Subject: Six-axis desktop robot arm for teaching

Hello,

We supply schools and university laboratories, and we need a small six-axis robot arm with a simple two-finger gripper. Pupils will program it from a PC and watch how a jointed robot moves. We expect to sell 100 a year.

It should reach 600 mm and carry 400 g there. Base, shoulder and elbow should turn at 40°/s, and the base through at least 230°. It should come back to a point within about 1 mm. The gripper is for light teaching parts; other tools will follow, so a teacher must be able to take it off with a hand tool.

The arm stands loose on a classroom table, without clamps. It must not tip in any direction with the full load at full reach. The stand may take up 480 x 480 mm. Arm, stand and stop button together should weigh no more than 4.5 kg, since one person carries them from room to room.

Pupils sit next to it. Their fingers must not get into the gears, and cables must not hang in loops along the arm's main links. A stop button on the table must cut the power to every drive, and the arm must not drop when that happens.

It runs on 12 V from a mains adapter and should draw under 60 W in normal work. The PC speaks to it through a USB-to-CAN adapter with a 9-way D-sub. We also need three 24 V inputs and four switched outputs at the base, and two outputs at the tool.

The maker has a small assembly shop and the usual suppliers around it: moulders, foundries, sheet-metal and machine shops, plastic and metal printing, gear cutters, extruders, electronics assemblers, painters and platers, and the catalogue houses.

Kind regards

The designer's answer:

**What full reach asks of the joints**

1. **Lengths.** The upper arm is 190 mm, the forearm's line lies 60 mm off the elbow axis, the wrist is 296 mm along it, and the grip point is 134 mm further. With the upper arm leaning 60°, the level reach is 190 sin 60° + √(296² + 60²) + 134 = 600 mm.

2. **Torques.** The link masses are estimates. About the shoulder, 9.81 x (0.40 x 0.60 + 0.09 x 0.55 + 0.31 x 0.41 + 0.99 x 0.17 + 0.58 x 0.08) = 6.2 N m. The elbow needs about 3 N m. The base carries no weight in its turning direction, only inertia.

**One drive for base, shoulder and elbow**

3. **Motor beside the axis.** Smart servos in every joint would be simplest, but the class that fits the wrist stalls at 2.4 N m. A gear motor on the axis is compact, but fills the place where the cable should pass. So a 32 mm planetary gear motor lies beside a hollow shaft and drives it through spur gears.

4. **Ratio.** The motor gives 1.8 N m at 30 rpm. Torque asks for at least 6.2 / (1.8 x 0.95) = 3.6, and speed allows at most 180 / 40 = 4.5. I take 17 to 70 teeth, 4.12: 7.0 N m and 44°/s. One module serves all three joints.

5. **Teeth.** The current limit allows 10 N m, which is 10 / 0.028 = 357 N at module 0.8. On the pinion that makes 357 / (7.5 x 0.8 x 0.30) = 198 MPa, so both gears are of C45 with induction-hardened teeth.

6. **A bridge over the pinion.** At rated torque the teeth push with 7.0 / 0.028 / cos 20° = 266 N, and the gearbox may take 140 N. A milled bridge holds a 10 x 15 x 4 bearing beyond the teeth. It should take about 70 % of the force.

7. **Frame.** Two milled 6061 plates, joined by four 8 mm posts, hold 6804 bearings 99 mm apart. The forearm sits back over the middle of the shoulder, so its weight acts between these bearings. The shaft's 17 mm bore passes a cable with its plug on.

8. **End stops.** A hardened 4 mm pin runs in a groove of the output disc and stops the joint 2° beyond its range. The encoders are incremental, so at power-up each joint creeps to this stop and counts from there.

**Standing loose on a table**

9. **A cross.** A 3 mm steel sheet over the same area would weigh 5.3 kg. A cross of slotted 6063 profile reaches 476 x 476 mm over its caps for far less.

10. **Base plate.** The weakest tipping edge, from a leg's end to the short end of the bar, passes 168 mm from the base axis. With the bar's short end 45 mm and each leg 30 mm shorter it would pass at 140 mm. A 10 mm steel plate of 0.76 kg would then leave an estimated 1.4 N m in reserve with full load; stopping the shoulder in 0.2 s takes 1.0. An aluminium plate is 0.5 kg lighter and would lose 0.5 x 9.81 x 0.14 = 0.7 N m there, which is too much. On the long profiles it will do: starting from the 5.2 kg of arm, load and stand with the steel plate, it leaves 1.4 + 9.81 x (5.2 x 0.028 - 0.5 x 0.168) = 2.0 N m.

**Arm, forearm and wrist**

11. **Upper arm.** A flat bar would leave the cable outside. A 40 x 15 x 2 box tube of 6063 carries it inside, and sees about 5 MPa in bending at its screw holes.

12. **Forearm roll.** With the wrist bent 70°, the load asks for about 0.6 N m. A 22 mm gear motor and 18 to 44 teeth give 0.5 x 2.44 x 0.95 = 1.16 N m at 61°/s. The 20 mm tube runs in two 6804 bearings 81 mm apart. Motor and gears lie under a cover, with a floor below the gears against fingers.

13. **Wrist.** Bending needs 9.81 x (0.40 x 0.134 + 0.09 x 0.08) plus the second servo, about 0.62 N m. Two smart servos, taken at a third of their stall torque, give 0.8 N m each. They need no separate gears, and their position sensors are built in.

14. **Gripper.** A small plastic gear motor turns one finger, and toothed hubs take the other along. The frame stands in the flange on two tenons, held by two screws reached from outside. A guard under its case closes in the toothed hubs, with a plate between the fingers and a wall in front that they pass under.

**Power, stopping and wiring**

15. **Stop without brakes.** Brakes would add mass to every joint. The button's normally closed contact lies in the motor supply, and the logic stays on. A relay on each joint board then shorts its motor, so the arm should creep down at about 5°/s.

16. **Wiring.** A bus cable with supply and CAN runs from board to board, through the three hollow shafts and the upper arm. A corrugated hose leads the wrist's wires into the forearm tube. An I/O board in the column serves the 24 V inputs and switched outputs; a wrist board feeds servos, gripper and tool outputs.

**Making 100 a year**

- Shells, cover, feet, discs, carrier, wrist, tool flange, gripper frame, its guard and its toothed hubs are 19 different plastic pieces. Moulds for all of them don't suit 100 sets, so they are laser-sintered in PA12. Dowel holes, the wrist socket's neck and the holes for the bending servo's horn are reamed, and the carrier's plate seats are milled.
- Bearing plates and bridges: milled 6061, with the holes that set the gear centres finished in one set-up.
- Shafts and forearm tube: turned 6061.
- Joint gears: turned and hobbed. The forearm wheel is hard-anodised 7075.
- Base plate: laser-cut 6061, powder coated. Profiles: sawn. Upper arm: sawn, milled and painted. Fingers: milled acetal.
- Bought: motors, servos, bearings, circlips, pins, screws, connectors, hose, felt ring, stop box.

**Assembly and service**

1. Build each module: drive plate, pins and posts; shaft with front bearing and wheel; motor with pinion; bridge; rear plate; circlip; board.
2. Fit nuts, strips and caps to the profiles. Set the base module with its plate on top and tighten the two screws that the column will hide.
3. Fit the I/O board, close the column and put in the other four stand screws. Stick the felt ring under the seat. Add seat, shoulder module, arm and elbow module.
4. Add the forearm drive and tube; bond and screw on the wrist socket.
5. Draw in the cables as each module goes on; close shells and cover.
6. Fit wrist bracket, flange and gripper. Home the joints, then test the stop and the payload.

For service, the forearm cover and one half of each shell come off without parting a joint. A large motor is changed with its module off the arm.

**Check against the brief**

- Reach 600 mm: met, 600 mm level from the base axis, with nothing to spare.
- Payload 400 g: 7.0 against 6.2 N m at the shoulder by calculation with the present servos, to be worked out again with the worm drives' mass. The supplied gripper should hold only about 200 g, in its round notches. The buyer has to say whether the teaching parts stay under that; if not, its worm drive must grip harder.
- 40°/s: met, 44°/s. Base turn 230°: met, 260°.
- Return within 1 mm: missed, by the sum. The base's spur gears alone give 0.04 / 28 x 600 = 0.86 mm, and the gearbox's play comes on top, 2.5 mm a degree. So a felt ring between column and seat drags on the base, and the controller ends every base move from the same side, slowing down over 1 s. To keep the teeth on one flank, the felt must drag with more than 0.26 x 0.70 = 0.18 N m, where 0.26 kg m² is the loaded arm's inertia. Its drag and the return have to be tested.
- No tipping: to be tested; the reserve is small. Footprint: met, 476 x 476 mm.
- Mass 4.5 kg: missed, about 4.6 kg, plus the worm drives' extra: will the buyer take that? With a steel base plate it would be 5.1 kg.
- Fingers and gears: met at base, shoulder and elbow, where the gears lie inside the shells and the gap to the turning disc is 2 mm. At the forearm the cover's opening round the tube leads to a gap of 5.4 mm under the wheel's hub, so that is to be tested with a finger probe. At the gripper the toothed hubs would lie open without their guard. The widest gap that it leaves, between hub and case, is 16.1 - 11.7 = 4.4 mm, to be tested with the same probe.
- Cables: met along the main links, as they run inside upper arm and forearm tube; short loops remain outside the shoulder and elbow shells, at the wrist and behind the forearm cover.
- Stop button: cuts every drive, met. No drop: to be tested for the first four axes. At 5°/s the load would still sink at 5 x π / 180 x 600 = 52 mm/s: if the buyer counts that as a drop, shoulder, elbow and forearm roll need brakes. Missed at wrist and gripper, which go limp. Self-locking worm drives must replace those there; their mass has to be worked out, as 0.1 kg takes 0.5 of the shoulder's spare 0.8 N m, and 0.3 of the 2.0 that hold the stand down.
- Under 60 W: 12 x (3.5 + 0.6) = 49 W at full reach, to be measured. With every drive at its limit it peaks at 97 W.
- PC link, inputs and outputs: met, with a 9-way D-sub for the CAN adapter, and three 24 V inputs and four relays at the base. The two tool outputs end in the connector on the wrist.
- Gripper removal: met, two screws and a plug.
- A large motor bears 1.1 A for good and 1.6 A only briefly, so the controller cuts a stalled joint back to 1.1 A after 2 s.

**Next steps**

1. Work out and draw the worm drives for wrist and gripper: the model that follows doesn't have them yet.
2. Test the stand, worm drives and friction ring, the gaps at forearm and gripper with a finger probe, and the first four axes at a stop. Measure the power and get the buyer's answers; release waits for each.

design.py (build123d, millimetres) builds the pieces and their assembly, and ends with product, the parts list, where each made piece names the folder of its shop programs. Its other words: bodies: what moves as one, the first standing still; joins: how the copies of a body hold; joints: a tree, each at 0 in the pose drawn; stops: copies that meet at the end of a range; couples: gears, screws, belts and cables; cables: drawn only; order: each copy with the way it comes from, and how far; show: about six seconds of the product at work; beside: lies by the product; yearly: how many are made in a year; spec: the ratings, loads, sizes and flows of such a product; drives: what moves each axis; tools: tool points with their payload. Part 1 of 4:

FILE: design.py
"""Six-axis desktop teaching arm with stand, two-finger gripper and stop button."""

import math
from functools import cache

from build123d import *


# ---------------------------------------------------------------- axes
UPPER_ARM = 190  # A2 to A3
ELBOW_OFFSET = 60  # A3 to the line of A4
FOREARM = 296  # A3 to A5, along the tube
POSE = {"A1": 11, "A2": -8.5, "A3": 51.5, "A4": -7, "A5": 28, "A6": 51, "grip": 50}  # from upright arm, level forearm, shut fingers
LIMITS = {"A1": (-130, 130), "A2": (-50, 60), "A3": (-110, 75), "A4": (-140, 140), "A5": (-70, 60), "A6": (-120, 120), "grip": (0, 55)}
OVERRUN = 2  # from each end of the ranges of A1 to A4 to its hard stop

# ---------------------------------------------------------------- stand: 20 series profile, slot 5
CELL, CELL_R, CORE_D = 20, 1.5, 4.3
SLOT_W, SLOT_LIP, SLOT_DEEP = 5, 1.8, 6.3
BAR_L, BAR_REAR = 470, 213.5  # long bar, and how far it reaches behind A1
LEG_L, CAP_T = 215, 3
CAP_PRESS, PLUG_PRESS = 0.4, 0.08  # oversize of the caps' soft pins, and of hard plugs
STRIP_L, STRIP_W, STRIP_T = 150, 18, 1.5  # rubber strips in the lower slots, flush with the ends: they are the tipping edges
PLATE_T, PLATE_LOBE_R, PLATE_LOBE_AT, PLATE_BLEND = 10, 36, 35, 15
PLATE_WAY_X, PLATE_WAY_Y, PLATE_WAY_R = (14, 50), (24, 13), 6  # cross-shaped opening for the cable and the circlip pliers
PLATE_SINK_D, COLUMN_SPACER_D = 9.2, 12  # countersinks and spacers of the column's screws
STAND_BOLTS = [(60, CELL / 2), (-60, -CELL / 2), (0, -62), (0, 62)]
LEG_BOLTS = [(0, -33.5), (0, 33.5)]  # second screw of each leg
SPARE_HOLES = [(60, -CELL / 2), (-60, CELL / 2), (52, -22), (-52, 22)]
PLATE_Z = STRIP_T + CELL
COLUMN_Z = PLATE_Z + PLATE_T

# ---------------------------------------------------------------- joint module: Z from its free face, motor at -X
SHELL_L, SHELL_R, LOBE_R, LOBE_X, WALL = 125, 42, 31, 24.5, 2
SHELL_FACE = -70  # y of the free faces of shoulder and elbow
EYE_D, HUB_HOLE_D = 29, 43
NOTCH_X, NOTCH_W, NOTCH_H = 26, 10, 5.8
SHELL_SCREW_X, SHELL_SCREW_Z, SHELL_SCREW_SEAT, SHELL_SCREW_HOLE = 48.5, (6, 119), 6, 3.5
SHELL_SPIGOT_D, SHELL_SPIGOT_L, SHELL_SLOT = 5.5, 1.5, 0.6  # each spigot stands in a slot that points to the seam's middle, so halves that shrink unequally still close flush
BEARING_BORE, BEARING_D, BEARING_W = 20, 32, 7  # bearing 6804: one ring is pressed and the other slides, so no press force goes through the balls
FRONT_JOURNAL_D, FRONT_SEAT_D = BEARING_BORE + 0.012, BEARING_D + 0.02  # m5 and H7
REAR_JOURNAL_D, REAR_SEAT_D = BEARING_BORE - 0.01, BEARING_D - 0.02  # g6 and N7
FRAME_T, FRAME_LIP_D, FRAME_CORNER, FRAME_WAIST_R, FRAME_WAIST_AT = 8, 29, 6, 14, 35  # frame plates
MOTOR_WAY_R = 15.5  # the motor is drawn back through the rear plate
REAR_Z, DRIVE_Z = 3, 101  # undersides of the two frame plates
POST, POST_X, POST_Y, POST_TAP, POST_SINK = 8, 22, 20, 10.5, 2.5  # four square posts between them
SPIGOT_D, SPIGOT_L, SLIP = 6, 3.5, 0.02  # their spigots stand in reamed holes and line up the two bearing seats
FRAME_STEP, FRAME_STEP_X = 1, POST_X - POST / 2 - 0.05  # a step on each plate's inner face keeps the posts from turning
POST_Z, MOTOR_Z = REAR_Z + FRAME_T - FRAME_STEP, DRIVE_Z + FRAME_STEP
POST_L = MOTOR_Z - POST_Z
POST_HOLES_X, POST_HOLES_Y = (56, 86), (46, 78)  # Z of the tapped holes for boards and feet
POSTS = [(sx * POST_X, sy * POST_Y) for sx in (1, -1) for sy in (1, -1)]
SINK = {2: (2.4, 4.2, 2.2), 2.5: (2.7, 5.4, 1.6), 3: (3.4, 6, 3.2), 4: (4.5, 8, 4.2)}  # thread: clearance hole, counterbore, its depth
LEAD_IN, BORE_CHAMFER, TAP_RUN_OUT, PILOT_PLAY, PINION_PLAY = 0.4, 0.3, 2.5, 0.05, 0.04
PRINT_PLAY = 0.4  # across a sintered bore or slot; half of it on each side
SHAFT_BORE, SHAFT_END, SHAFT_WAIST, COLLAR_D, COLLAR_W = 17, -3, 19.8, 22, 1.5
GROOVE_D, GROOVE_W, CLIP_T = 19, 1.3, 1.2  # circlip DIN 471 20 x 1.2
CLIP_PLAY, ROLL_CLIP_PLAY = 0.1, 0.3  # from groove to bearing, for the scatter of the posts and of the sintered carrier
MODULE, PINION_TEETH, WHEEL_TEETH, BACKLASH = 0.8, 17, 70, 0.02  # spur stage, hardened and run in lithium grease; both gears' backlash is 0.9 at full reach
GEAR_CENTRES = MODULE * (PINION_TEETH + WHEEL_TEETH) / 2
GEAR_W, GEAR_GAP = 8, 0.5  # width of the pinions' teeth, and their gap to the plate
WHEEL_W = 7.5  # the wheel's are narrower, and stay clear of the bridge's roof through the shaft's end play
WHEEL_Z = DRIVE_Z + FRAME_T + GEAR_GAP
WHEEL_L, WHEEL_CUP_D, WHEEL_CUP, WHEEL_CUP_R, WHEEL_NECK_D, WHEEL_RELIEF_D, WHEEL_PRESS = 21.5, 49, 5.5, 0.8, 25, 20.4, 0.05
HUB_D, HUB_T, HUB_PCD = 40, 6, 30  # the wheel's flange
PINION_HUB_D, PINION_Z, SHAFT_FLAT = 11.5, 2.5, 0.5
PINION_HUB_L = WHEEL_Z - MOTOR_Z - PINION_Z
OUTBOARD_BORE, OUTBOARD_D, OUTBOARD_W, OUTBOARD_GAP = 10, 15, 4, 0.4  # bearing 6700 beyond each pinion's teeth: it takes 70 % of the tooth force off the gearbox
OUTBOARD_JOURNAL_D, OUTBOARD_SEAT_D, OUTBOARD_LIP_D = OUTBOARD_BORE - 0.01, OUTBOARD_D - 0.014, 13  # g6 and N7
BRIDGE_H, BRIDGE_BACK, BRIDGE_DOWEL, BRIDGE_DOWEL_IN = 13.6, 8.9, (6, 16.5), 6  # the bridge that carries it
BRIDGE_ROOM = GEAR_GAP + GEAR_W + OUTBOARD_GAP
BRIDGE_DOWEL_SEAT = 3.99  # reamed under size, so that the plate holds its dowels
BRIDGE_DOWELS = [BRIDGE_DOWEL, (BRIDGE_DOWEL[0], -BRIDGE_DOWEL[1])]
STOP_PIN_AT, STOP_PIN_L, STOP_PIN_PRESS, STOP_WAY = (BRIDGE_DOWEL[0] - GEAR_CENTRES, BRIDGE_DOWEL[1]), 28, 0.012, 5  # the bridge's first dowel is long, and runs in a groove of the seat or disc
SEAT_GROOVE, DISC_GROOVE = (STOP_WAY, 3.5), (10, 10)  # width and depth
DOWEL_D, DOWEL_L, DOWEL_PLAY = 4, 12, 0.03  # two dowels carry the torque from the hub into seat or disc
DOWELS = [(HUB_PCD / 2, 0), (-HUB_PCD / 2, 0)]
JOINT_MOTOR = dict(d=32, gear=40, can_d=27.7, can=36, encoder=10, boss=16, pcd=26, thread=3, shaft=6, out=18, screws=(90, 270))  # its two screws hold the bridge too
MOTOR_SOCKET_ANGLE = -35
DISC_D, DISC_T, DISC_GAP, DISC_RIDGE, DISC_WAY_D = 82, 14, 2, 1.5, 14.5
FELT_D, FELT_BORE = 80, 73  # friction ring under the seat, outside its stop groove; it slides on the column
DISC_Z = SHELL_L + DISC_GAP
HUB_TOP = WHEEL_Z + WHEEL_L
DISC_RECESS = HUB_TOP - DISC_Z
SHOULDER_DROP = 46.5  # A2 above the seat
SHOULDER_Z = COLUMN_Z + DISC_Z + DISC_T + SHOULDER_DROP
FOOT_W, FOOT_FLANGE = 36, 4
SHOULDER_FOOT_Y, ELBOW_FOOT_Y = (-35, 31), (-49, 19)
SEAT_BOLTS = [(x, y) for x in (-13.5, 13.5) for y in (-27, 23)]
SEAT_BOLT_GRIP, SEAT_BOSS_D = 12, 11  # a boss round each counterbore, inside the shell
FRONT_SCREW_AT, FRONT_SCREW_SINK = (9.5, 4), 1.8  # small sunk screw in the shoulder foot's front
CHEEK_T, GUSSET_Y = 3, 17
ARM_W, ARM_T, ARM_WALL, ARM_R, ARM_PAST, ARM_PLUG_T = 40, 15, 2, 1, 30, 2  # box tube
ARM_WAY_D, ARM_WAY_L, ARM_WAY_W = 16, 18, 12  # cable way into the tube, long enough to turn a bus plug in
ARM_ACCESS_D, ARM_EDGE = SINK[4][1], 0.3  # holes for the screws and their driver, and their broken edge
ARM_Y = SHELL_FACE + DISC_Z + DISC_T

# ---------------------------------------------------------------- column fittings
SOCKET_ANGLE, SOCKET_Z, SOCKET_BOLTS = 11, 22, 33.3  # D-sub, shell size A
SOCKET_REAR, SOCKET_CUT_OUT = (27.5, 10.7), (28.8, 11.4)  # its rear shell and the standard cut-out
IO_Z, IO_BOLTS, IO_FLANGE, IO_HEIGHT, IO_WELL = 89.5, 25, (30.8, 12.5), 6, (34.5, 17)  # D-sub, shell size E, for the inputs and relays, in a well in the column's back
FUSE_ANGLE, FUSE_Z, FUSE_THREAD = 24, 63.5, 12  # panel holder for a 5 x 20 fuse
PANEL_R, PANEL_T = 41.3, 4

# ---------------------------------------------------------------- boards: X along the axis, plugs at -X
BOARD_L, BOARD_T, BOARD_R, BOARD_HOLE = 54, 1.6, 2, 3.2
JOINT_BOARD_W, SIDE_BOARD_W, IO_BOARD_L = 48, 52, 63
JOINT_BOARD_Z, SIDE_BOARD_Z = 67, 61
JOINT_BOARD_GAP, SIDE_BOARD_GAP = 3, 2
JOINT_BOARD_AT, SIDE_BOARD_AT = POST_X + POST / 2 + JOINT_BOARD_GAP, POST_Y + POST / 2 + SIDE_BOARD_GAP
IO_X = IO_Z - SIDE_BOARD_Z
JOINT_BOARD_X = [z - JOINT_BOARD_Z for z in POST_HOLES_X]
ROLL_BOARD_ROWS = (-POST_Y, 11.5)
JOINT_BOARD_HOLES = [(x, y) for x in JOINT_BOARD_X for y in (-POST_Y, POST_Y)]
ROLL_BOARD_HOLES = [(x, y) for x in JOINT_BOARD_X for y in ROLL_BOARD_ROWS]
SIDE_BOARD_HOLES = [(z - SIDE_BOARD_Z, y) for z in POST_HOLES_Y for y in (-POST_X, POST_X)]
JOINT_BUS_Y, SIDE_BUS_Y, SIDE_PORT_Y = 16, 7.5, 9
BUS_PITCH, BUS_PEG_X, BUS_PEG_D, BUS_LATCH_H = 3, 4.6, 3, 10.3  # Micro-Fit 3.0: pitch, board lock behind the mouth, and height of the mated latch
BUS_PINS, INLET_PINS = 3, 4  # in each of two rows; the IO board's inlet lies ahead of its fuse, and is wider, so that its plug fits no bus header
BUS_PEGS = {BUS_PINS: (0,), INLET_PINS: (-2.35, 2.35)}  # board locks, from the header's middle
INLET_Y = -SIDE_BUS_Y - (INLET_PINS - BUS_PINS) * BUS_PITCH / 2
BUS_PLUG_OUT, BUS_PLUG_H, LEAD_PLUG_OUT, LEAD_PLUG_H, LEAD_MOUTH = 8, 3.7, 2.5, 2.8, 0.8  # from the board's edge and face

# ---------------------------------------------------------------- forearm drive: X along the tube, from A3
COVER_X, COVER_Y, COVER_Z, COVER_R = (-46, 70), (-53, 21), (39, 86), 7
ARCH_W, ARCH_Z, COVER_SCREW_Y, COVER_BOSS = 24, 66, -11, 3
COVER_LINE_END, COVER_LINE_Z, COVER_LINE = 46, 50, 0.5  # fine groove along each side
LATCH_ROOM = 0.8  # in the cover's roof, over the latches of the bus plugs
PLINTH_X, PLINTH_Z, DECK_Z, CRADLE_GAP = (-47, 54), 32, 46, 0.5
ROLL_REAR_X, ROLL_FRONT_X, ROLL_PLATE_Z, ROLL_PLATE_R = -35, 45, 36, 18.5  # bearing plates
ROLL_REAR_BOLTS, ROLL_FRONT_BOLTS, ROLL_BOLT_TAP = (-9, 9), (-30, 9), (7.2, 8.5)
ROLL_REAR_DOWELS, ROLL_FRONT_DOWELS, PIN_D, PIN_L = (-15, 15), (-38, 15), 3, 8  # the plates stand on milled seats, on two pins each
ROLL_FRONT_EDGE, COVER_TAP = -43, (6, 7.5)
ROLL_PINION_TEETH, ROLL_WHEEL_TEETH, ROLL_BACKLASH, ROLL_WHEEL_W, ROLL_HUB_D, ROLL_HUB_L = 18, 44, 0.05, 6, 28, 6  # run in lithium grease
ROLL_CENTRES = MODULE * (ROLL_PINION_TEETH + ROLL_WHEEL_TEETH) / 2
ROLL_MOTOR = dict(d=22, gear=28, can_d=21.8, can=32, encoder=8, boss=12, pcd=18, thread=2, shaft=4, out=15, screws=(45, 135, 225, 315))
ROLL_PINION_HUB_L = FRAME_T + GEAR_GAP - PINION_Z
KEY_WAY_D = 2.5  # through the front plate's edge to the pinion's set screw
HORN_R, ROLL_PIN_R = (14.6, 20.5), 10.1  # the bridge has two horns, which a pin in the roll wheel's hub meets
ROLL_WHEEL_X = ROLL_FRONT_X + FRAME_T + COLLAR_W
CARRIER_BOLTS = [(x, y) for y in (-43, 14) for x in (-14, 14)]  # two through the deck, two through the web
WEB_Y, WEB_Z = 10.5, 56  # web between the bearing plates
GUARD_X, GUARD_Z = (ROLL_FRONT_X + FRAME_T + 0.2, COVER_X[1] - WALL - PRINT_PLAY), 44  # a floor inside the cover keeps fingers from the gears
GUARD_GAP, GUARD_NOTCH_Y = 1, (-29, -14.3)  # its gap to the wheel's teeth, and its notch for the bridge's leg
CARRIER_WAY = (-9.8, 1.7, -47.5, -34.5)  # cable slot that a bus plug passes
ROLL_BOARD_AT = (16, -22, 72)
HOSE_D, HOSE_ROOT, HOSE_BORE, HOSE_PITCH = 16, 13.4, 12, 5  # corrugated conduit NW 12
HOSE_R, HOSE_OUT, HOSE_STRAIGHT, HOSE_SAG = 20, 55, 12, 8
HOSE_WALL_X = (-43.8, -42.2)
HOSE_X = HOSE_WALL_X[1] + 3.4  # the wall lies in the first groove
TUBE_D, TUBE_BORE, TUBE_X = 20, 15, (-38.2, 244)
ROLL_WHEEL_BORE = TUBE_D + 0.05

# ---------------------------------------------------------------- wrist: from A5, X along the tube or the tool
SERVO_NOSE, SERVO_TAIL, SERVO_W, SERVO_T = 9, 36, 24, 31
SERVO_HOLES = [(x, y) for x in (-15, -32) for y in (-8, 8)]
HORN_D, HORN_T, HORN_PCD, HORN_PILOT, IDLER_D = 20, 2.5, 16, 6, 8  # servo horn, 4 x M2 on 16
WRIST_W, WRIST_H, WRIST_R = 41, 27, 6
NECK_D, NECK_X, FLARE_X, NECK_SCREW_X, NECK_THREAD = 26, -74, (-56, -44), -66, 2.5
NECK_BORE, NECK_DEEP, NECK_LEAD_IN = TUBE_D + 0.1, TUBE_X[1] - FOREARM - NECK_X, 0.6  # reamed, and bonded to the tube with epoxy; the two screws clock it
TONGUE_X, WRIST_NOTCH_X, WRIST_SIDE_X = -2, -14.5, -9
GRIP_PLUG_AT, GRIP_PLUG_H = (-48, 7), 12
FORK_R, FORK_T, BOX_X = 10.5, 4, (18.5, 48.5)
TOOL_SERVO_X, HORN_LIFT = 30, 1.2
HORN_SPOT, FLANGE_GRIP = 0.5, 4  # the screws in a horn end 0.5 short of the servo's case
HORN_FIT = 0.05  # the cheek's pilot and screw holes are reamed, so the screws carry the torque in shear
CHEEK_BOLTS = [(24, 5), (24, -5), (42, 0)]

# ---------------------------------------------------------------- gripper
FLANGE_X, FLANGE_W, FLANGE_H, FLANGE_R = (49.5, 57.5), 43, 32, 4
TENON_Y, TENON_W, TENON_H = 14.5, 7, 22  # two tenons of the frame stand in the flange, each held by a screw from the flange's underside
TENON_X = sum(FLANGE_X) / 2
CASE_W, CASE_H, CASE_END, CASE_LOW_END, CASE_FOOT = 39, 28, 72.5, 68, 3
SCOOP_Y, SCOOP_Z, WINDOW_X, WINDOW_Z = 18, 12, 66, 4
VENTS, VENT_PITCH, VENT_X, VENT_L, VENT_W = 5, 4.5, 65, 8, 2
SHELF_Z, SHELF_END = (-6, -2), 97
PIVOT_X, PIVOT_Y, PIVOT_D = 84, 13.5, 6
GRIP_MODULE, GRIP_TEETH, GRIP_HUB_T, GRIP_SPIGOT, GRIP_PLAY = 1.5, 18, 6.5, 10, 0.25
GRIP_HUB_Z = SHELF_Z[0] - GRIP_PLAY - GRIP_HUB_T
FINGER_T, FINGER_PEG, PEG_D, TIE_AT, TIE_HOLE = 5, (11, -31), 4, (12.5, -25.5), 3.5
STRUT_T, STRUT_H, STRUT_ROOT = (6, 2.4), 5, (-5, -5.5)  # it tapers from the hub to the peg
SPIGOT_R, SPIGOT_PLAY = 2, 0.2  # the finger sits on a square spigot
OPEN_PEG_R, OPEN_PEG_ANGLE, OPEN_PEG_D, OPEN_PEG_H = 7.5, -60, 3.5, 3  # a peg under the shelf ends the opening, in a groove of the driving hub
TT_T, TT_W, TT_BOLT_X, TT_BOLT_Y, TT_PEG, TT_SHAFT, TT_FLAT, TT_OUT = 18.8, 22.5, 20.5, 17.5, 11, 5.4, 3.7, 9  # gear motor with the TT mounting
TT_PLAY = 0.2  # of its shaft in the hub
TT_NOTCH, TT_END = 0.6, -52
GRIP_GUARD_X, GRIP_GUARD_Y, GRIP_GUARD_T = (59.5, 102), (11.5, 19), 4  # guard of the toothed hubs: length, half widths of its plate and of its wall, thickness
GRIP_GUARD_EYE_R, GRIP_GUARD_GAP, GRIP_GUARD_SCREW = 10, 0.6, (63, 6)  # room for the fingers' round ends, gap to the teeth, place of its screws

# ---------------------------------------------------------------- stop box
STOP_AT, STOP_ANGLE, STOP_W, STOP_L, STOP_H, STOP_BASE = (-121, -193), 32, 74, 80, 56, 27
STOP_COLLAR_D, STOP_COLLAR_H, STOP_STEM_D, STOP_HEAD_D, STOP_RISE, STOP_TRAVEL = 29.5, 14, 26, 41, 32, 5
GLAND_Z, GLAND_L = 14, 95

UP = (Align.CENTER, Align.CENTER, Align.MIN)
DOWN = (Align.CENTER, Align.CENTER, Align.MAX)
CUT = Mode.SUBTRACT


# ================================================================ sketches and features that pieces share
def span(x0, x1, y0, y1, mode=Mode.ADD, r=0):
    """A rectangle between limits, in the open sketch."""
    with Locations(((x0 + x1) / 2, (y0 + y1) / 2)):
        if r:
            RectangleRounded(abs(x1 - x0), abs(y1 - y0), r, mode=mode)
        else:
            Rectangle(abs(x1 - x0), abs(y1 - y0), mode=mode)


def block(x, y, z, mode=Mode.ADD):
    """A block between limits, in the open part."""
    with Locations((sum(x) / 2, sum(y) / 2, sum(z) / 2)):
        Box(*(abs(b - a) for a, b in (x, y, z)), mode=mode)


def polar(r, angle):
    return r * math.cos(math.radians(angle)), r * math.sin(math.radians(angle))


def ring_of(pcd, start=45):
    return [polar(pcd / 2, start + 90 * k) for k in range(4)]


def motor_screws(motor):
    return [polar(motor["pcd"] / 2, angle) for angle in motor["screws"]]


def motor_holes(motor):
    return ring_of(motor["pcd"], motor["screws"][0])


def facing(point, normal):
    """A place on a face, with Z out of it."""
    return Plane(point, z_dir=normal).location


def side_plane(y):
    """Sketches on it read X and Z; it extrudes toward -Y."""
    return Plane.XZ.offset(-y)


def bore(d, depth):
    """A flat-bottomed hole under each open location."""
    Cylinder(d / 2, depth, align=DOWN, mode=CUT)


def drilled(d, depth, drill=None, drill_depth=None, angle=140):
    """A blind hole with the drill's point; a tapped one is d across and its core hole goes deeper."""
    drill, drill_depth = drill or d, drill_depth or depth
    point = drill / 2 / math.tan(math.radians(angle / 2))
    steps = [(d / 2, -depth), (drill / 2, -depth)] if drill != d else []
    add(turned([(0, 0), (d / 2, 0), *steps, (drill / 2, -drill_depth), (0, -drill_depth - point)]), mode=CUT)


def countersunk(thread, depth):
    """Seat of an ISO 10642 screw, 0.1 under the face."""
    r, head = SINK[thread][0] / 2, 1.12 * thread + 0.1
    add(turned([(0, 0), (head, 0), (head, -0.1 - 0.06 * thread), (r, r - head - 0.1 - 0.06 * thread), (r, -depth), (0, -depth)]), mode=CUT)


def turned(outline):
    """A solid of revolution about Z from (radius, z) corners."""
    with BuildPart() as piece:
        with BuildSketch(Plane.XZ):
            with BuildLine():
                Polyline(*outline, close=True)
            make_face()
        revolve(axis=Axis.Z)
    return piece.part


def lobed(inset=0.0):
    """Outline of the joint shells."""
    with BuildSketch() as outline:
        Circle(SHELL_R - inset)
        with Locations((LOBE_X, 0), (-LOBE_X, 0)):
            Circle(LOBE_R - inset)
    return outline.sketch


@cache
def toothed(module, teeth, backlash):
    """Involute spur teeth, 20 degrees, with a tooth on +X."""
    pitch = module * teeth / 2
    base, tip, root = pitch * math.cos(math.radians(20)), pitch + module, pitch - 1.25 * module
    involute = lambda r: math.degrees(math.tan(a := math.acos(min(base / r, 1))) - a)
    half = lambda r: 90 / teeth - math.degrees(backlash / 2 / pitch) + involute(pitch) - involute(r)
    low = max(base, root)
    radii = [low + (tip - low) * k for k in (0, 0.12, 0.35, 0.65, 1)]
    edges = []
    for k in range(teeth):
        at, step = 360 * k / teeth, 360 / teeth
        for side in (-1, 1):
            edges.append(Edge.make_spline([Vector(*polar(r, at + side * half(r))) for r in radii]))
            if low > root:
                edges.append(Edge.make_line(polar(root, at + side * half(low)), polar(low, at + side * half(low))))
        edges.append(Edge.make_three_point_arc(polar(tip, at - half(tip)), polar(tip, at), polar(tip, at + half(tip))))
        edges.append(Edge.make_three_point_arc(polar(root, at + half(low)), polar(root, at + step / 2), polar(root, at + step - half(low))))
    face = Face(Wire(edges))
    return face if face.normal_at().Z > 0 else -face


# ================================================================ stand
def profile_section(cells):
    """Corners of the slotted profile, one or two cells wide: outline (with corner radii) and its middle void."""
    half, lip = CELL / 2, CELL / 2 - SLOT_LIP
    flank = [(SLOT_W / 2, half), (SLOT_W / 2, lip), (5.5, lip), (5.5, 6.3), (2.9, half - SLOT_DEEP)]
    slot = flank + [(-x, y) for x, y in flank[::-1]]
    centres = [CELL * (k - (cells - 1) / 2) for k in range(cells)]
    top = [(cells * half, half, CELL_R)] + [(x + c, y) for c in centres[::-1] for x, y in slot] + [(-cells * half, half, CELL_R)]
    upper = top + [(centres[0] - y, x) for x, y in slot]
    void = [(6.3, -2.2), (6.3, 2.2), (2.9, 5.6), (2.9, lip), (-2.9, lip), (-2.9, 5.6)]
    return upper + [(-p[0], -p[1], *p[2:]) for p in upper], (void + [(-x, -y) for x, y in void]) * (cells > 1), centres


def profile(cells, length):
    outline, void, centres = profile_section(cells)
    with BuildPart() as bar:
        with BuildSketch(Plane.YZ) as section:
            Polygon(*[p[:2] for p in outline], align=None)
            fillet([v for v in section.vertices() if abs(v.X) > cells * CELL / 2 - 0.1 and abs(v.Y) > CELL / 2 - 0.1], CELL_R)
            if void:
                Polygon(*void, align=None, mode=CUT)
            with Locations(*[(c, 0) for c in centres]):
                Circle(CORE_D / 2, mode=CUT)
        extrude(amount=length)
    return bar.part


def make_long_bar():
    return profile(2, BAR_L)


def make_side_leg():
    return profile(1, LEG_L)


def make_end_cap():
    with BuildPart() as cap:
        with BuildSketch():
            RectangleRounded(CELL, CELL, CELL_R)
        extrude(amount=CAP_T)
        chamfer(cap.edges().group_by(Axis.Z)[-1], 0.5)
        Cylinder((CORE_D + CAP_PRESS) / 2, 8, align=DOWN)
        chamfer(cap.edges().group_by(Axis.Z)[0], 0.5)
    return cap.part


def make_floor_strip():
    with BuildPart() as strip:
        with BuildSketch(Plane.YZ):
            span(-STRIP_W / 2, STRIP_W / 2, 0, STRIP_T)
            span(-SLOT_W / 2, SLOT_W / 2, STRIP_T, STRIP_T + SLOT_LIP)
            span(-3.5, 3.5, STRIP_T + SLOT_LIP, STRIP_T + SLOT_LIP + 1.2)
        extrude(amount=STRIP_L)
    return strip.part


def make_slot_nut():
    with BuildPart() as nut:
        with BuildSketch(Plane.YZ.offset(-4)):
            Polygon((-4, 0), (-4, -2.4), (-2.7, -3.7), (2.7, -3.7), (4, -2.4), (4, 0), (2.4, 0), (2.4, 0.8), (-2.4, 0.8), (-2.4, 0), align=None)
        extrude(amount=11.5)
        with Locations((5.9, 0, -3.5)):
            Sphere(1)  # sprung ball
        Cylinder(2, 12, mode=CUT)
    return nut.part


def base_plate_outline():
    with BuildSketch() as outline:
        with PolarLocations(PLATE_LOBE_AT, 4):
            Circle(PLATE_LOBE_R)
        fillet([v for v in outline.vertices() if abs(abs(v.X) - abs(v.Y)) < 0.1], PLATE_BLEND)
    return outline.sketch


def base_plate_way():
    """Under the column; its round end lets the A1 motor drop out of its plate."""
    (x0, x1), (y0, y1) = PLATE_WAY_X, PLATE_WAY_Y
    with BuildSketch() as way:
        span(-x0, x0, -y0, y0, r=PLATE_WAY_R)
        span(-GEAR_CENTRES, x1, -y1, y1, r=PLATE_WAY_R)
        with Locations((-GEAR_CENTRES, 0)):
            Circle(MOTOR_WAY_R)
    return way.sketch


def make_base_plate():
    """Of aluminium: the length of bar and legs, not its weight, keeps the stand down under the stretched arm."""
    with BuildPart() as plate:
        extrude(base_plate_outline(), PLATE_T)
        extrude(base_plate_way(), PLATE_T, mode=CUT)
        with Locations(*[facing((x, y, 0), (0, 0, -1)) for x, y in POSTS]):
            CounterSinkHole(SINK[4][0] / 2, PLATE_SINK_D / 2, counter_sink_angle=90)
        with Locations(*STAND_BOLTS, *LEG_BOLTS, *SPARE_HOLES):
            Hole(SINK[4][0] / 2)
    return plate.part


# ================================================================ joint module
def shell_half(open_foot=False):
    """The half on -Y: screw pockets on +X, pilot holes on -X, and pads that lie on two posts of the frame."""
    with BuildPart() as half:
        extrude(lobed(), SHELL_L)
        rims = half.edges().group_by(Axis.Z)
        fillet(rims[-1] if open_foot else rims[0] + rims[-1], 1)
        with BuildSketch(Plane.XY.offset(0 if open_foot else WALL)):
            add(lobed(WALL))
        extrude(amount=SHELL_L - WALL * (1 if open_foot else 2), mode=CUT)
        with BuildSketch(Plane.XY.offset(0 if open_foot else 1), Plane.XY.offset(SHELL_L - (11 if open_foot else 10.5))):
            add(lobed(1.2))
            Rectangle(2 * SHELL_SCREW_X - 9, 2 * SHELL_R, mode=CUT)
        extrude(amount=10 if open_foot else 9.5)  # screw bosses
        with BuildSketch(Plane.XY.offset(POST_Z + PRINT_PLAY / 2), Plane.XY.offset(MOTOR_Z - 3 - PRINT_PLAY / 2)):
            for s in (1, -1):
                span(s * (POST_X - 3), s * (POST_X + POST), -POST_Y, -SHELL_R)
                span(s * (POST_X - POST), s * (POST_X + (POST + PRINT_PLAY) / 2), 0, -POST_Y - POST / 2, CUT)
            add(lobed(1.2), mode=Mode.INTERSECT)
        extrude(amount=3)  # pads
        split(bisect_by=Plane.XZ)
        with Locations((0, 0, SHELL_L)):
            bore(HUB_HOLE_D, WALL)
        with BuildSketch(Plane.XY.offset(SHELL_L)):  # slot for the stop pin, under the disc
            with Locations((-STOP_PIN_AT[0], 0)):
                SlotCenterToCenter(2 * STOP_PIN_AT[1], STOP_WAY, rotation=90)
        extrude(amount=-WALL, mode=CUT)
        for z in SHELL_SCREW_Z:
            with Locations(facing((SHELL_SCREW_X, 0, z), (0, 1, 0))):
                Cylinder(SHELL_SPIGOT_D / 2, SHELL_SPIGOT_L, align=UP)  # spigot into the other half
                Cylinder(SHELL_SCREW_HOLE / 2, 2 * SHELL_SCREW_SEAT + 1, mode=CUT)
            with Locations(facing((SHELL_SCREW_X, -SHELL_SCREW_SEAT, z), (0, 1, 0))):
                bore(6.2, LOBE_R)
            with Locations(facing((-SHELL_SCREW_X, 0, z), (0, 1, 0))):
                bore(2.3, 11.5)
            with BuildSketch(side_plane(0)):
                with Locations((-SHELL_SCREW_X, z)):
                    SlotCenterToCenter(SHELL_SLOT, SHELL_SPIGOT_D + PRINT_PLAY, rotation=math.degrees(math.atan2(SHELL_L / 2 - z, SHELL_SCREW_X)))
            extrude(amount=SHELL_SPIGOT_L + 0.3, mode=CUT)
        if not open_foot:
            with BuildSketch():
                Circle(EYE_D / 2)
                span(-NOTCH_X - NOTCH_W / 2, -NOTCH_X + NOTCH_W / 2, -NOTCH_H, NOTCH_H, r=1.5)
            extrude(amount=WALL, mode=CUT)
    return half.part


@cache
def make_joint_shell():
    return shell_half()


def windowed_shell(foot_y):
    with BuildPart() as half:
        add(make_joint_shell())
        block((-FOOT_W / 2 - 0.3, FOOT_W / 2 + 0.3), (-SHELL_R - 1, -POST_Y), (foot_y[0] - SHELL_FACE - 0.3, foot_y[1] - SHELL_FACE + 0.3), CUT)
    return half.part


def make_shoulder_shell():
    return windowed_shell(SHOULDER_FOOT_Y)


def make_elbow_shell():
    return windowed_shell(ELBOW_FOOT_Y)


@cache
def column_half():
    return shell_half(open_foot=True)


def make_column_back():
    flange, (width, high) = SIDE_BOARD_AT + BOARD_T + IO_HEIGHT, IO_WELL
    with BuildPart() as well:
        block((-width / 2 - 1.5, width / 2 + 1.5), (1.4 - flange, -SHELL_R), (IO_Z - high / 2 - 1.5, IO_Z + high / 2 + 1.5))
        extrude(lobed(1.2), SHELL_L, mode=Mode.INTERSECT)
    with BuildPart() as half:
        add(column_half())
        add(well.part)
        with BuildSketch(side_plane(-flange)):
            with Locations((0, IO_Z)):
                RectangleRounded(width, high, 1.5)
        extrude(amount=SHELL_R - flange, mode=CUT)
        with BuildSketch(side_plane(-flange)):
            with Locations((0, IO_Z)):
                Rectangle(*[size + 2 * PRINT_PLAY for size in IO_FLANGE])
        extrude(amount=-2, mode=CUT)
    return half.part


def panel(angle, z):
    """A flat on the column's front: Z out of it, X upright."""
    out = Vector(*polar(1, angle - 90))
    return Plane(out * PANEL_R + Vector(0, 0, z), x_dir=(0, 0, 1), z_dir=out)


def d_shape(length, width):
    """Outline of a D-sub's shell."""
    r = 0.3 * width
    with BuildSketch() as shape:
        Trapezoid(length + 2 * r * (1 / math.tan(math.radians(40)) - 1), width, 80)
        fillet(shape.vertices(), r)
    return shape.sketch


def make_column_front():
    with BuildPart() as half:
        add(column_half())
        with Locations(panel(SOCKET_ANGLE, SOCKET_Z)):
            Box(2 * SOCKET_Z - 2, 16, PANEL_T, align=DOWN)
            Box(42, 16.6, 2, align=UP, mode=CUT)
            with GridLocations(SOCKET_BOLTS, 0, 2, 1):
                bore(3.2, PANEL_T)
        with BuildSketch(panel(SOCKET_ANGLE, SOCKET_Z)):
            add(d_shape(*SOCKET_CUT_OUT))
        extrude(amount=-PANEL_T, mode=CUT)
        with Locations(panel(FUSE_ANGLE, FUSE_Z)):
            Cylinder(9, PANEL_T - 1, align=DOWN)
            Cylinder(7.8, 2, align=UP, mode=CUT)
            bore(FUSE_THREAD + 0.3, PANEL_T)
    return half.part


def frame_outline(motor):
    with BuildSketch() as outline:
        RectangleRounded(2 * (POST_X + FRAME_CORNER), 2 * (POST_Y + FRAME_CORNER), FRAME_CORNER)
        with Locations(*ring_of(2 * FRAME_WAIST_AT, 0)[:2], (0, -FRAME_WAIST_AT)):
            Circle(FRAME_WAIST_R, mode=CUT)
        if not motor:
            with Locations((-GEAR_CENTRES, 0)):
                Circle(MOTOR_WAY_R, mode=CUT)
        else:
            r, corner, centre = JOINT_MOTOR["d"] / 2 + 1.5, Vector(-POST_X, POST_Y), Vector(-GEAR_CENTRES, 0)
            reach = corner - centre
            out = Vector(*polar(1, math.degrees(math.atan2(reach.Y, reach.X) + math.acos((r - FRAME_CORNER) / reach.length))))
            flank = [corner, corner + out * FRAME_CORNER, centre + out * r]  # tangent from the corner to the motor's lobe
            Polygon(*flank, *[(p.X, -p.Y) for p in flank[::-1]], align=None)
            with Locations(centre):
                Circle(r)
    return outline.sketch


def bearing_seat(front):
    """Seat of a 6804 under the open location, with a lip for its outer ring and a lead-in."""
    r = (FRONT_SEAT_D if front else REAR_SEAT_D) / 2
    add(turned([(0, 0), (r + LEAD_IN, 0), (r, -LEAD_IN), (r, -BEARING_W), (FRAME_LIP_D / 2, -BEARING_W), (FRAME_LIP_D / 2, -FRAME_T), (0, -FRAME_T)]), mode=CUT)


def motor_seat(motor):
    """Pilot and the bridge's two dowel holes under the open location."""
    bore(motor["boss"] + PILOT_PLAY, FRAME_T)
    with Locations(*BRIDGE_DOWELS):
        bore(BRIDGE_DOWEL_SEAT, FRAME_T)


BRIDGE_SCREWS = motor_screws(JOINT_MOTOR)


def frame_plate(motor):
    with BuildPart() as plate:
        extrude(frame_outline(motor), FRAME_T)
        for s in (1, -1):
            block((s * FRAME_STEP_X, s * DISC_D), (-SHELL_R, SHELL_R), (0, FRAME_STEP), CUT)
        with Locations((0, 0, FRAME_T)):
            bearing_seat(front=motor)
            with Locations(*POSTS):
                CounterBoreHole(SPIGOT_D / 2, SINK[4][1] / 2, POST_SINK)
            if motor:
                with Locations((-GEAR_CENTRES, 0)):
                    motor_seat(JOINT_MOTOR)
                    with Locations(*BRIDGE_SCREWS):
                        bore(SINK[3][0], FRAME_T)
    return plate.part


def make_drive_plate():
    return frame_plate(motor=True)


def make_rear_plate():
    return frame_plate(motor=False)


def make_post():
    r = (SPIGOT_D - SLIP) / 2
    with BuildPart() as post:
        Box(POST, POST, POST_L, align=UP)
        with Locations((0, 0, POST_L), facing((0, 0, 0), (0, 0, -1))):
            add(turned([(0, 0), (r, 0), (r, SPIGOT_L - BORE_CHAMFER), (r - BORE_CHAMFER, SPIGOT_L), (0, SPIGOT_L)]))
            with Locations((0, 0, SPIGOT_L)):
                drilled(4, POST_TAP, 3.3, POST_TAP + TAP_RUN_OUT)
        with Locations(*[facing((POST / 2, 0, z - POST_Z), (1, 0, 0)) for z in POST_HOLES_X], *[facing((0, POST / 2, z - POST_Z), (0, 1, 0)) for z in POST_HOLES_Y]):
            bore(3, POST)
    return post.part


def journal(end, rear, front, groove=None):
    """(radius, z) of a hollow shaft from its rear end to its collar: circlip groove, rear seat, waist, front seat. rear, front: outer faces of the bearings; groove: its front wall."""
    r, waist, tight = REAR_JOURNAL_D / 2, SHAFT_WAIST / 2, FRONT_JOURNAL_D / 2
    clip = [] if groove is None else [(r, groove - GROOVE_W), (GROOVE_D / 2, groove - GROOVE_W), (GROOVE_D / 2, groove), (r, groove)]
    return [(r - LEAD_IN, end), (r, end + LEAD_IN), *clip, (r, rear + FRAME_T), (waist, rear + FRAME_T + 1), (waist, front - FRAME_T - 1), (tight, front - FRAME_T), (tight, front), (COLLAR_D / 2, front)]


SHAFT_TOP = HUB_TOP - 0.5
SHAFT_GROOVE, TUBE_GROOVE = REAR_Z - CLIP_PLAY, ROLL_REAR_X - ROLL_CLIP_PLAY


def wheel_seat():
    r, collar = (BEARING_BORE + WHEEL_PRESS) / 2, WHEEL_Z + WHEEL_CUP
    return [(COLLAR_D / 2, collar), (r, collar), (r, SHAFT_TOP - 1), (r - 0.3, SHAFT_TOP)]


def hollow(outside, bore_d):
    """A tube from its outer (radius, z) corners, with both mouths chamfered."""
    r, low, high = bore_d / 2, outside[0][1], outside[-1][1]
    return turned([(r + BORE_CHAMFER, low), *outside, (r + BORE_CHAMFER, high), (r, high - BORE_CHAMFER), (r, low + BORE_CHAMFER)])


def make_joint_shaft():
    return hollow(journal(SHAFT_END, REAR_Z, DRIVE_Z + FRAME_T, SHAFT_GROOVE) + wheel_seat(), SHAFT_BORE)


def gear_bore(hole, flat=0):
    """Round, or with a flat on +X that drives."""
    with BuildSketch() as section:
        Circle(hole / 2)
        if flat:
            span(hole / 2 - flat, hole, -hole, hole, CUT)
    return section.sketch


def mouth(hole):
    """Lead-in of a bore under the open location."""
    r = hole / 2 + LEAD_IN
    add(turned([(0, 0), (r, 0), (r - 1.5, -1.5), (0, -1.5)]), mode=CUT)


def make_output_wheel():
    """A cup with its teeth on the rim, a neck and a flange; the press seat begins beyond the hardened rim, and is ground true to the teeth."""
    r, neck, hub = BEARING_BORE / 2, WHEEL_NECK_D / 2, HUB_D / 2
    with BuildPart() as wheel:
        extrude(toothed(MODULE, WHEEL_TEETH, BACKLASH), WHEEL_W)
        add(turned([(0, WHEEL_W), (neck, WHEEL_W), (neck, WHEEL_L - HUB_T), (hub, WHEEL_L - HUB_T), (hub, WHEEL_L - 0.5), (hub - 0.5, WHEEL_L), (0, WHEEL_L)]))
        add(turned([(0, 0), (WHEEL_CUP_D / 2, 0), (WHEEL_CUP_D / 2, WHEEL_CUP), (WHEEL_RELIEF_D / 2, WHEEL_CUP), (WHEEL_RELIEF_D / 2, GEAR_W), (r, GEAR_W + 0.5), (r, WHEEL_L), (0, WHEEL_L)]), mode=CUT)
        fillet(wheel.edges().filter_by_position(Axis.Z, WHEEL_CUP, WHEEL_CUP).sort_by(SortBy.LENGTH)[-1], WHEEL_CUP_R)
        with Locations((0, 0, WHEEL_L)):
            mouth(BEARING_BORE)
            with Locations(*ring_of(HUB_PCD)):
                bore(4, HUB_T)
            with Locations(*DOWELS):
                bore(DOWEL_D, HUB_T)
    return wheel.part


def pinion_on(motor, teeth, backlash, hub_l):
    """From the motor outward: hub with an M3 set screw on +X, teeth, and the journal of the outboard bearing."""
    hole, r, length = motor["shaft"] + PINION_PLAY, OUTBOARD_JOURNAL_D / 2, hub_l + GEAR_W + OUTBOARD_GAP + OUTBOARD_W
    with BuildPart() as pinion:
        add(turned([(0, 0), (PINION_HUB_D / 2 - 0.3, 0), (PINION_HUB_D / 2, 0.3), (PINION_HUB_D / 2, hub_l), (r, hub_l), (r, length - LEAD_IN), (r - LEAD_IN, length), (0, length)]))
        with BuildSketch(Plane.XY.offset(hub_l)):
            add(toothed(MODULE, teeth, backlash))
        extrude(amount=GEAR_W)
        extrude(gear_bore(hole, SHAFT_FLAT), length, mode=CUT)
        with Locations((0, 0, length), facing((0, 0, 0), (0, 0, -1))):
            mouth(hole)
        with Locations(facing((PINION_HUB_D / 2, 0, hub_l / 2), (1, 0, 0))):
            bore(3, PINION_HUB_D / 2)
    return pinion.part


def make_pinion():
    return pinion_on(JOINT_MOTOR, PINION_TEETH, BACKLASH, PINION_HUB_L)


def make_roll_pinion():
    return pinion_on(ROLL_MOTOR, ROLL_PINION_TEETH, ROLL_BACKLASH, ROLL_PINION_HUB_L)


ROLL_HUB_MID = ROLL_WHEEL_W + ROLL_HUB_L / 2


def make_roll_wheel():
    """Its hub has an M3 set screw on +X and the stop pin on -Y."""
    length, hub = ROLL_WHEEL_W + ROLL_HUB_L, ROLL_HUB_D / 2
    with BuildPart() as wheel:
        extrude(toothed(MODULE, ROLL_WHEEL_TEETH, ROLL_BACKLASH), ROLL_WHEEL_W)
        Cylinder(hub, length, align=UP)
        chamfer(wheel.edges().group_by(Axis.Z)[-1], 0.5)
        Hole(ROLL_WHEEL_BORE / 2)
        with Locations((0, 0, length), facing((0, 0, 0), (0, 0, -1))):
            mouth(ROLL_WHEEL_BORE)
        with Locations(facing((hub, 0, ROLL_HUB_MID), (1, 0, 0))):
            bore(3, hub)
        with Locations(facing((0, -hub, ROLL_HUB_MID), (0, -1, 0))):
            bore(PIN_D, hub)
    return wheel.part


def bridge_outline():
    """About the pinion, with the wheel on +X. The flanks of its horns lie along the A4 stop pin at the ends of its way."""
    angle = LIMITS["A4"][1] + OVERRUN
    tip, root = (Vector(ROLL_CENTRES, 0) + Vector(*polar(r, angle)) + Vector(*polar(PIN_D / 2, angle + 90)) for r in HORN_R)
    x, y = BRIDGE_DOWEL
    side = [(tip.X, tip.Y), (root.X, root.Y), (x + 4, y), (x + 4, y + 4), (x - 5, y + 4), (-BRIDGE_BACK, 10)]
    with BuildSketch() as outline:
        Polygon(*side, *[(u, -v) for u, v in side[::-1]], align=None)
        fillet([v for v in outline.vertices() if v.X < tip.X - 0.1], 2.2)
        with Locations((ROLL_CENTRES, 0)):
            Circle(HORN_R[0], mode=CUT)
    return outline.sketch


PINION_ROOM_R, WHEEL_ROOM_R = (MODULE * (teeth + 2) / 2 + GEAR_GAP for teeth in (ROLL_PINION_TEETH, WHEEL_TEETH))

def make_bridge():
    """It stands over the pinion on two legs, each with a screw and a dowel, and carries the outboard bearing in its roof."""
    r, seat = OUTBOARD_SEAT_D / 2, BRIDGE_ROOM + OUTBOARD_W
    with BuildPart() as bridge:
        extrude(bridge_outline(), BRIDGE_H)
        with BuildSketch():
            SlotCenterToCenter(2 * BRIDGE_BACK, 2 * PINION_ROOM_R)
            with Locations((GEAR_CENTRES, 0)):
                Circle(WHEEL_ROOM_R)
        extrude(amount=BRIDGE_ROOM, mode=CUT)
        add(turned([(0, BRIDGE_ROOM), (r + BORE_CHAMFER, BRIDGE_ROOM), (r, BRIDGE_ROOM + BORE_CHAMFER), (r, seat), (0, seat)]), mode=CUT)
        Hole(OUTBOARD_LIP_D / 2)
        with Locations((0, 0, BRIDGE_H)):
            with Locations(*BRIDGE_SCREWS):
                CounterBoreHole(SINK[3][0] / 2, SINK[3][1] / 2, SINK[3][2])
            with Locations(*BRIDGE_DOWELS):
                Hole((DOWEL_D + SLIP) / 2)
    return bridge.part


def stop_groove(low, high, width):
    """Way of the stop pin, in the open sketch, in a disc that turns from low to high; the pin meets its round ends OVERRUN further on."""
    r, angle = math.hypot(*STOP_PIN_AT), math.degrees(math.atan2(STOP_PIN_AT[1], STOP_PIN_AT[0]))
    over = OVERRUN - math.degrees((width - DOWEL_D) / 2 / r)
    SlotArc(CenterArc((0, 0), r, angle - high - over, high - low + 2 * over), width)


def hub_disc(turns, groove):
    """Disc that sits on an output wheel's hub: pilot recess, two reamed dowel holes, four screws, the cable's way, and a stop groove for each range of turns."""
    with BuildPart() as disc:
        Cylinder(DISC_D / 2, DISC_T, align=UP)
        chamfer(disc.edges().group_by(Axis.Z)[0], 0.5)
        r = (HUB_D + PRINT_PLAY) / 2
        add(turned([(0, 0), (r + 0.6, 0), (r, 0.6), (r, DISC_RECESS), (0, DISC_RECESS)]), mode=CUT)
        with Locations(*[facing((x, y, DISC_RECESS), (0, 0, -1)) for x, y in DOWELS]):  # the stock that the print leaves for the reamer isn't drawn
            drilled(DOWEL_D + DOWEL_PLAY, DOWEL_L - HUB_T + 1)
        with Locations(*ring_of(HUB_PCD)):
            Hole(SINK[4][0] / 2)
        Cylinder((SHAFT_BORE - PRINT_PLAY) / 2, DISC_RECESS, align=UP)  # lines the shaft's mouth, where the cable bends
        Hole(DISC_WAY_D / 2)
        with BuildSketch():
            for low, high in turns:
                stop_groove(low, high, groove[0])
        extrude(amount=groove[1], mode=CUT)
    return disc.part


def make_arm_disc():
    """One groove is for A2; the other is for A3, where the disc sits half a turn round."""
    with BuildPart() as disc:
        add(hub_disc([LIMITS["A2"], [180 - end for end in LIMITS["A3"][::-1]]], DISC_GROOVE))
        with BuildSketch(Plane.XY.offset(DISC_T)):
            Circle(DISC_D / 2)
            Rectangle(ARM_W + PRINT_PLAY + 0.2, 2 * DISC_D, mode=CUT)
        extrude(amount=DISC_RIDGE)  # the upper arm, with its coat, lies between two ridges
    return disc.part


def make_shoulder_seat():
    inner = (FOOT_W + PRINT_PLAY) / 2
    with BuildPart() as ribs:
        for s in (1, -1):
            block((s * inner, s * (inner + CHEEK_T)), (-DISC_D / 2, DISC_D / 2), (DISC_T, DISC_T + 20))
        with BuildSketch(side_plane(GUSSET_Y + CHEEK_T / 2), side_plane(-GUSSET_Y + CHEEK_T / 2)):
            Polygon((inner, DISC_T), (37, DISC_T), (inner, DISC_T + 37 - inner), align=None)
            mirror(about=Plane.YZ)
        extrude(amount=CHEEK_T)
        Cylinder(DISC_D / 2 - 0.2, 4 * DISC_T, align=UP, mode=Mode.INTERSECT)
        with BuildSketch(side_plane(DISC_D)):
            with Locations((0, DISC_T + SHOULDER_DROP)):
                add(lobed(-CRADLE_GAP))
        extrude(amount=2 * DISC_D, mode=CUT)
    with BuildPart() as seat:
        add(hub_disc([LIMITS["A1"]], SEAT_GROOVE))
        add(ribs.part)
        with Locations((0, 0, DISC_T)):
            with Locations(*ring_of(HUB_PCD)):
                bore(*SINK[4][1:])
            with Locations(*SEAT_BOLTS):
                bore(5, 9)
    return seat.part


def foot(y, drop):
    """Block that hangs under two posts and passes through the shell; the joint's axis is Y, at z = 0."""
    under, pilot = POST_Y + POST / 2, POST_X - (POST + PRINT_PLAY) / 2
    bolts = [z + SHELL_FACE for z in POST_HOLES_Y]
    with BuildPart() as piece:
        block((-FOOT_W / 2, FOOT_W / 2), y, (-drop, -under))
        chamfer(piece.edges().group_by(Axis.Z)[0], 0.5)
        block((-POST_X - POST / 2, POST_X + POST / 2), (bolts[0] - 8, bolts[1] + 8), (-under - FOOT_FLANGE, -under))
        block((-pilot, pilot), (bolts[0] + 6, bolts[1] - 6), (-under, -under + 2))  # pilot between the posts
        with Locations(*[(x, v, -under) for x in (-POST_X, POST_X) for v in bolts]):
            bore(SINK[3][0], FOOT_FLANGE)
    return piece.part


def front_screw():
    return facing((FRONT_SCREW_AT[0], SHOULDER_FOOT_Y[0], FRONT_SCREW_AT[1] - SHOULDER_DROP), (0, -1, 0))


def make_shoulder_foot():
    with BuildPart() as piece:
        add(foot(SHOULDER_FOOT_Y, SHOULDER_DROP))
        with Locations(*[(x, y, SEAT_BOLT_GRIP - SHOULDER_DROP) for x, y in SEAT_BOLTS]):
            Cylinder(SEAT_BOSS_D / 2, SHOULDER_DROP - SEAT_BOLT_GRIP - POST_Y - POST / 2, align=UP)
        with BuildSketch():
            span(-8.5, 8.5, -30, 24, r=4)  # cable way
        extrude(amount=-SHOULDER_DROP, mode=CUT)
        with Locations(*SEAT_BOLTS):
            CounterBoreHole(SINK[4][0] / 2, SINK[4][1] / 2, SHOULDER_DROP - SEAT_BOLT_GRIP, SHOULDER_DROP)
        with Locations(front_screw()):
            CounterBoreHole(0.85, 2.3, FRONT_SCREW_SINK, FRONT_SCREW_SINK + 5.2)
    return piece.part


def make_elbow_foot():
    """Drawn hanging, as the shoulder's; on the elbow it is turned over about Y."""
    drop = SHELL_R + CRADLE_GAP
    with BuildPart() as piece:
        add(foot(ELBOW_FOOT_Y, drop))
        with BuildSketch():
            span(-CARRIER_WAY[0], -7, *CARRIER_WAY[2:], r=1)  # cable way
            span(-13, 13, -32.5, 6, r=4)
        extrude(amount=-drop, mode=CUT)
        with Locations(*[facing((x, y, -drop), (0, 0, -1)) for x, y in CARRIER_BOLTS]):
            bore(5, 10)
    return piece.part


ARM_ENDS = ((0, 1), (UPPER_ARM, -1))  # each axis, and the way toward the other


def arm_way():
    with BuildSketch() as way:
        Circle(ARM_WAY_D / 2)
        with Locations((ARM_WAY_L / 2, 0)):
            SlotCenterToCenter(ARM_WAY_L, ARM_WAY_W)
    return way.sketch


def make_upper_arm():
    """X from A2 to A3; the face at z = 0 lies on the discs."""
    with BuildPart() as arm:
        with BuildSketch(Plane.YZ.offset(-ARM_PAST)):
            span(-ARM_W / 2, ARM_W / 2, 0, ARM_T, r=ARM_R)
            span(-ARM_W / 2 + ARM_WALL, ARM_W / 2 - ARM_WALL, ARM_WALL, ARM_T - ARM_WALL, CUT)
        extrude(amount=UPPER_ARM + 2 * ARM_PAST)
        for x, way in ARM_ENDS:
            with BuildSketch():
                with Locations(Location((x, 0, 0), (0, 0, 90 - 90 * way))):
                    add(arm_way())
            extrude(amount=ARM_WALL, mode=CUT)
            with Locations(*[(x + u, v, ARM_T) for u, v in ring_of(HUB_PCD)]):
                CounterSinkHole(ARM_ACCESS_D / 2, ARM_ACCESS_D / 2 + ARM_EDGE, ARM_WALL, counter_sink_angle=90)
                bore(SINK[4][0], ARM_T)
    return arm.part


def make_arm_plug():
    with BuildPart() as plug:
        with BuildSketch():
            RectangleRounded(ARM_T, ARM_W, ARM_R)
        extrude(amount=ARM_PLUG_T)
        Box(ARM_T - 2 * ARM_WALL + PLUG_PRESS, ARM_W - 2 * ARM_WALL + PLUG_PRESS, 10, align=DOWN)
        with Locations((0, 0, -10)):
            Box(ARM_T - 2 * ARM_WALL - 3, ARM_W - 2 * ARM_WALL - 3, 10, align=UP, mode=CUT)
    return plug.part


# ================================================================ boards
def board(width, holes, pegs, length=BOARD_L):
    """pegs: Y of the headers' board locks."""
    with BuildPart() as pcb:
        with BuildSketch():
            span(-BOARD_L / 2, length - BOARD_L / 2, -width / 2, width / 2, r=BOARD_R)
            with Locations(*holes):
                Circle(BOARD_HOLE / 2, mode=CUT)
            with Locations(*[(BUS_PEG_X - BOARD_L / 2, y) for y in pegs]):
                Circle(BUS_PEG_D / 2, mode=CUT)
        extrude(amount=BOARD_T)
    return pcb.part


def make_joint_board():
    return board(JOINT_BOARD_W, sorted({*JOINT_BOARD_HOLES, *ROLL_BOARD_HOLES}), (-JOINT_BUS_Y, JOINT_BUS_Y))


def make_io_board():
    return board(SIDE_BOARD_W, SIDE_BOARD_HOLES + [(IO_X, s * IO_BOLTS / 2) for s in (-1, 1)], [INLET_Y + y for y in BUS_PEGS[INLET_PINS]] + [SIDE_BUS_Y], IO_BOARD_L)


def make_wrist_board():
    return board(SIDE_BOARD_W, SIDE_BOARD_HOLES, (-SIDE_BUS_Y, SIDE_BUS_Y))


# ================================================================ forearm
def cradle():
    """Cuts the room of the elbow's shell from the open part."""
    with BuildSketch(side_plane(SHELL_R)) as room:
        add(lobed(-CRADLE_GAP))
    extrude(Plane.XZ.offset(-SHELL_R) * room.sketch_local, SHELL_L, mode=CUT)
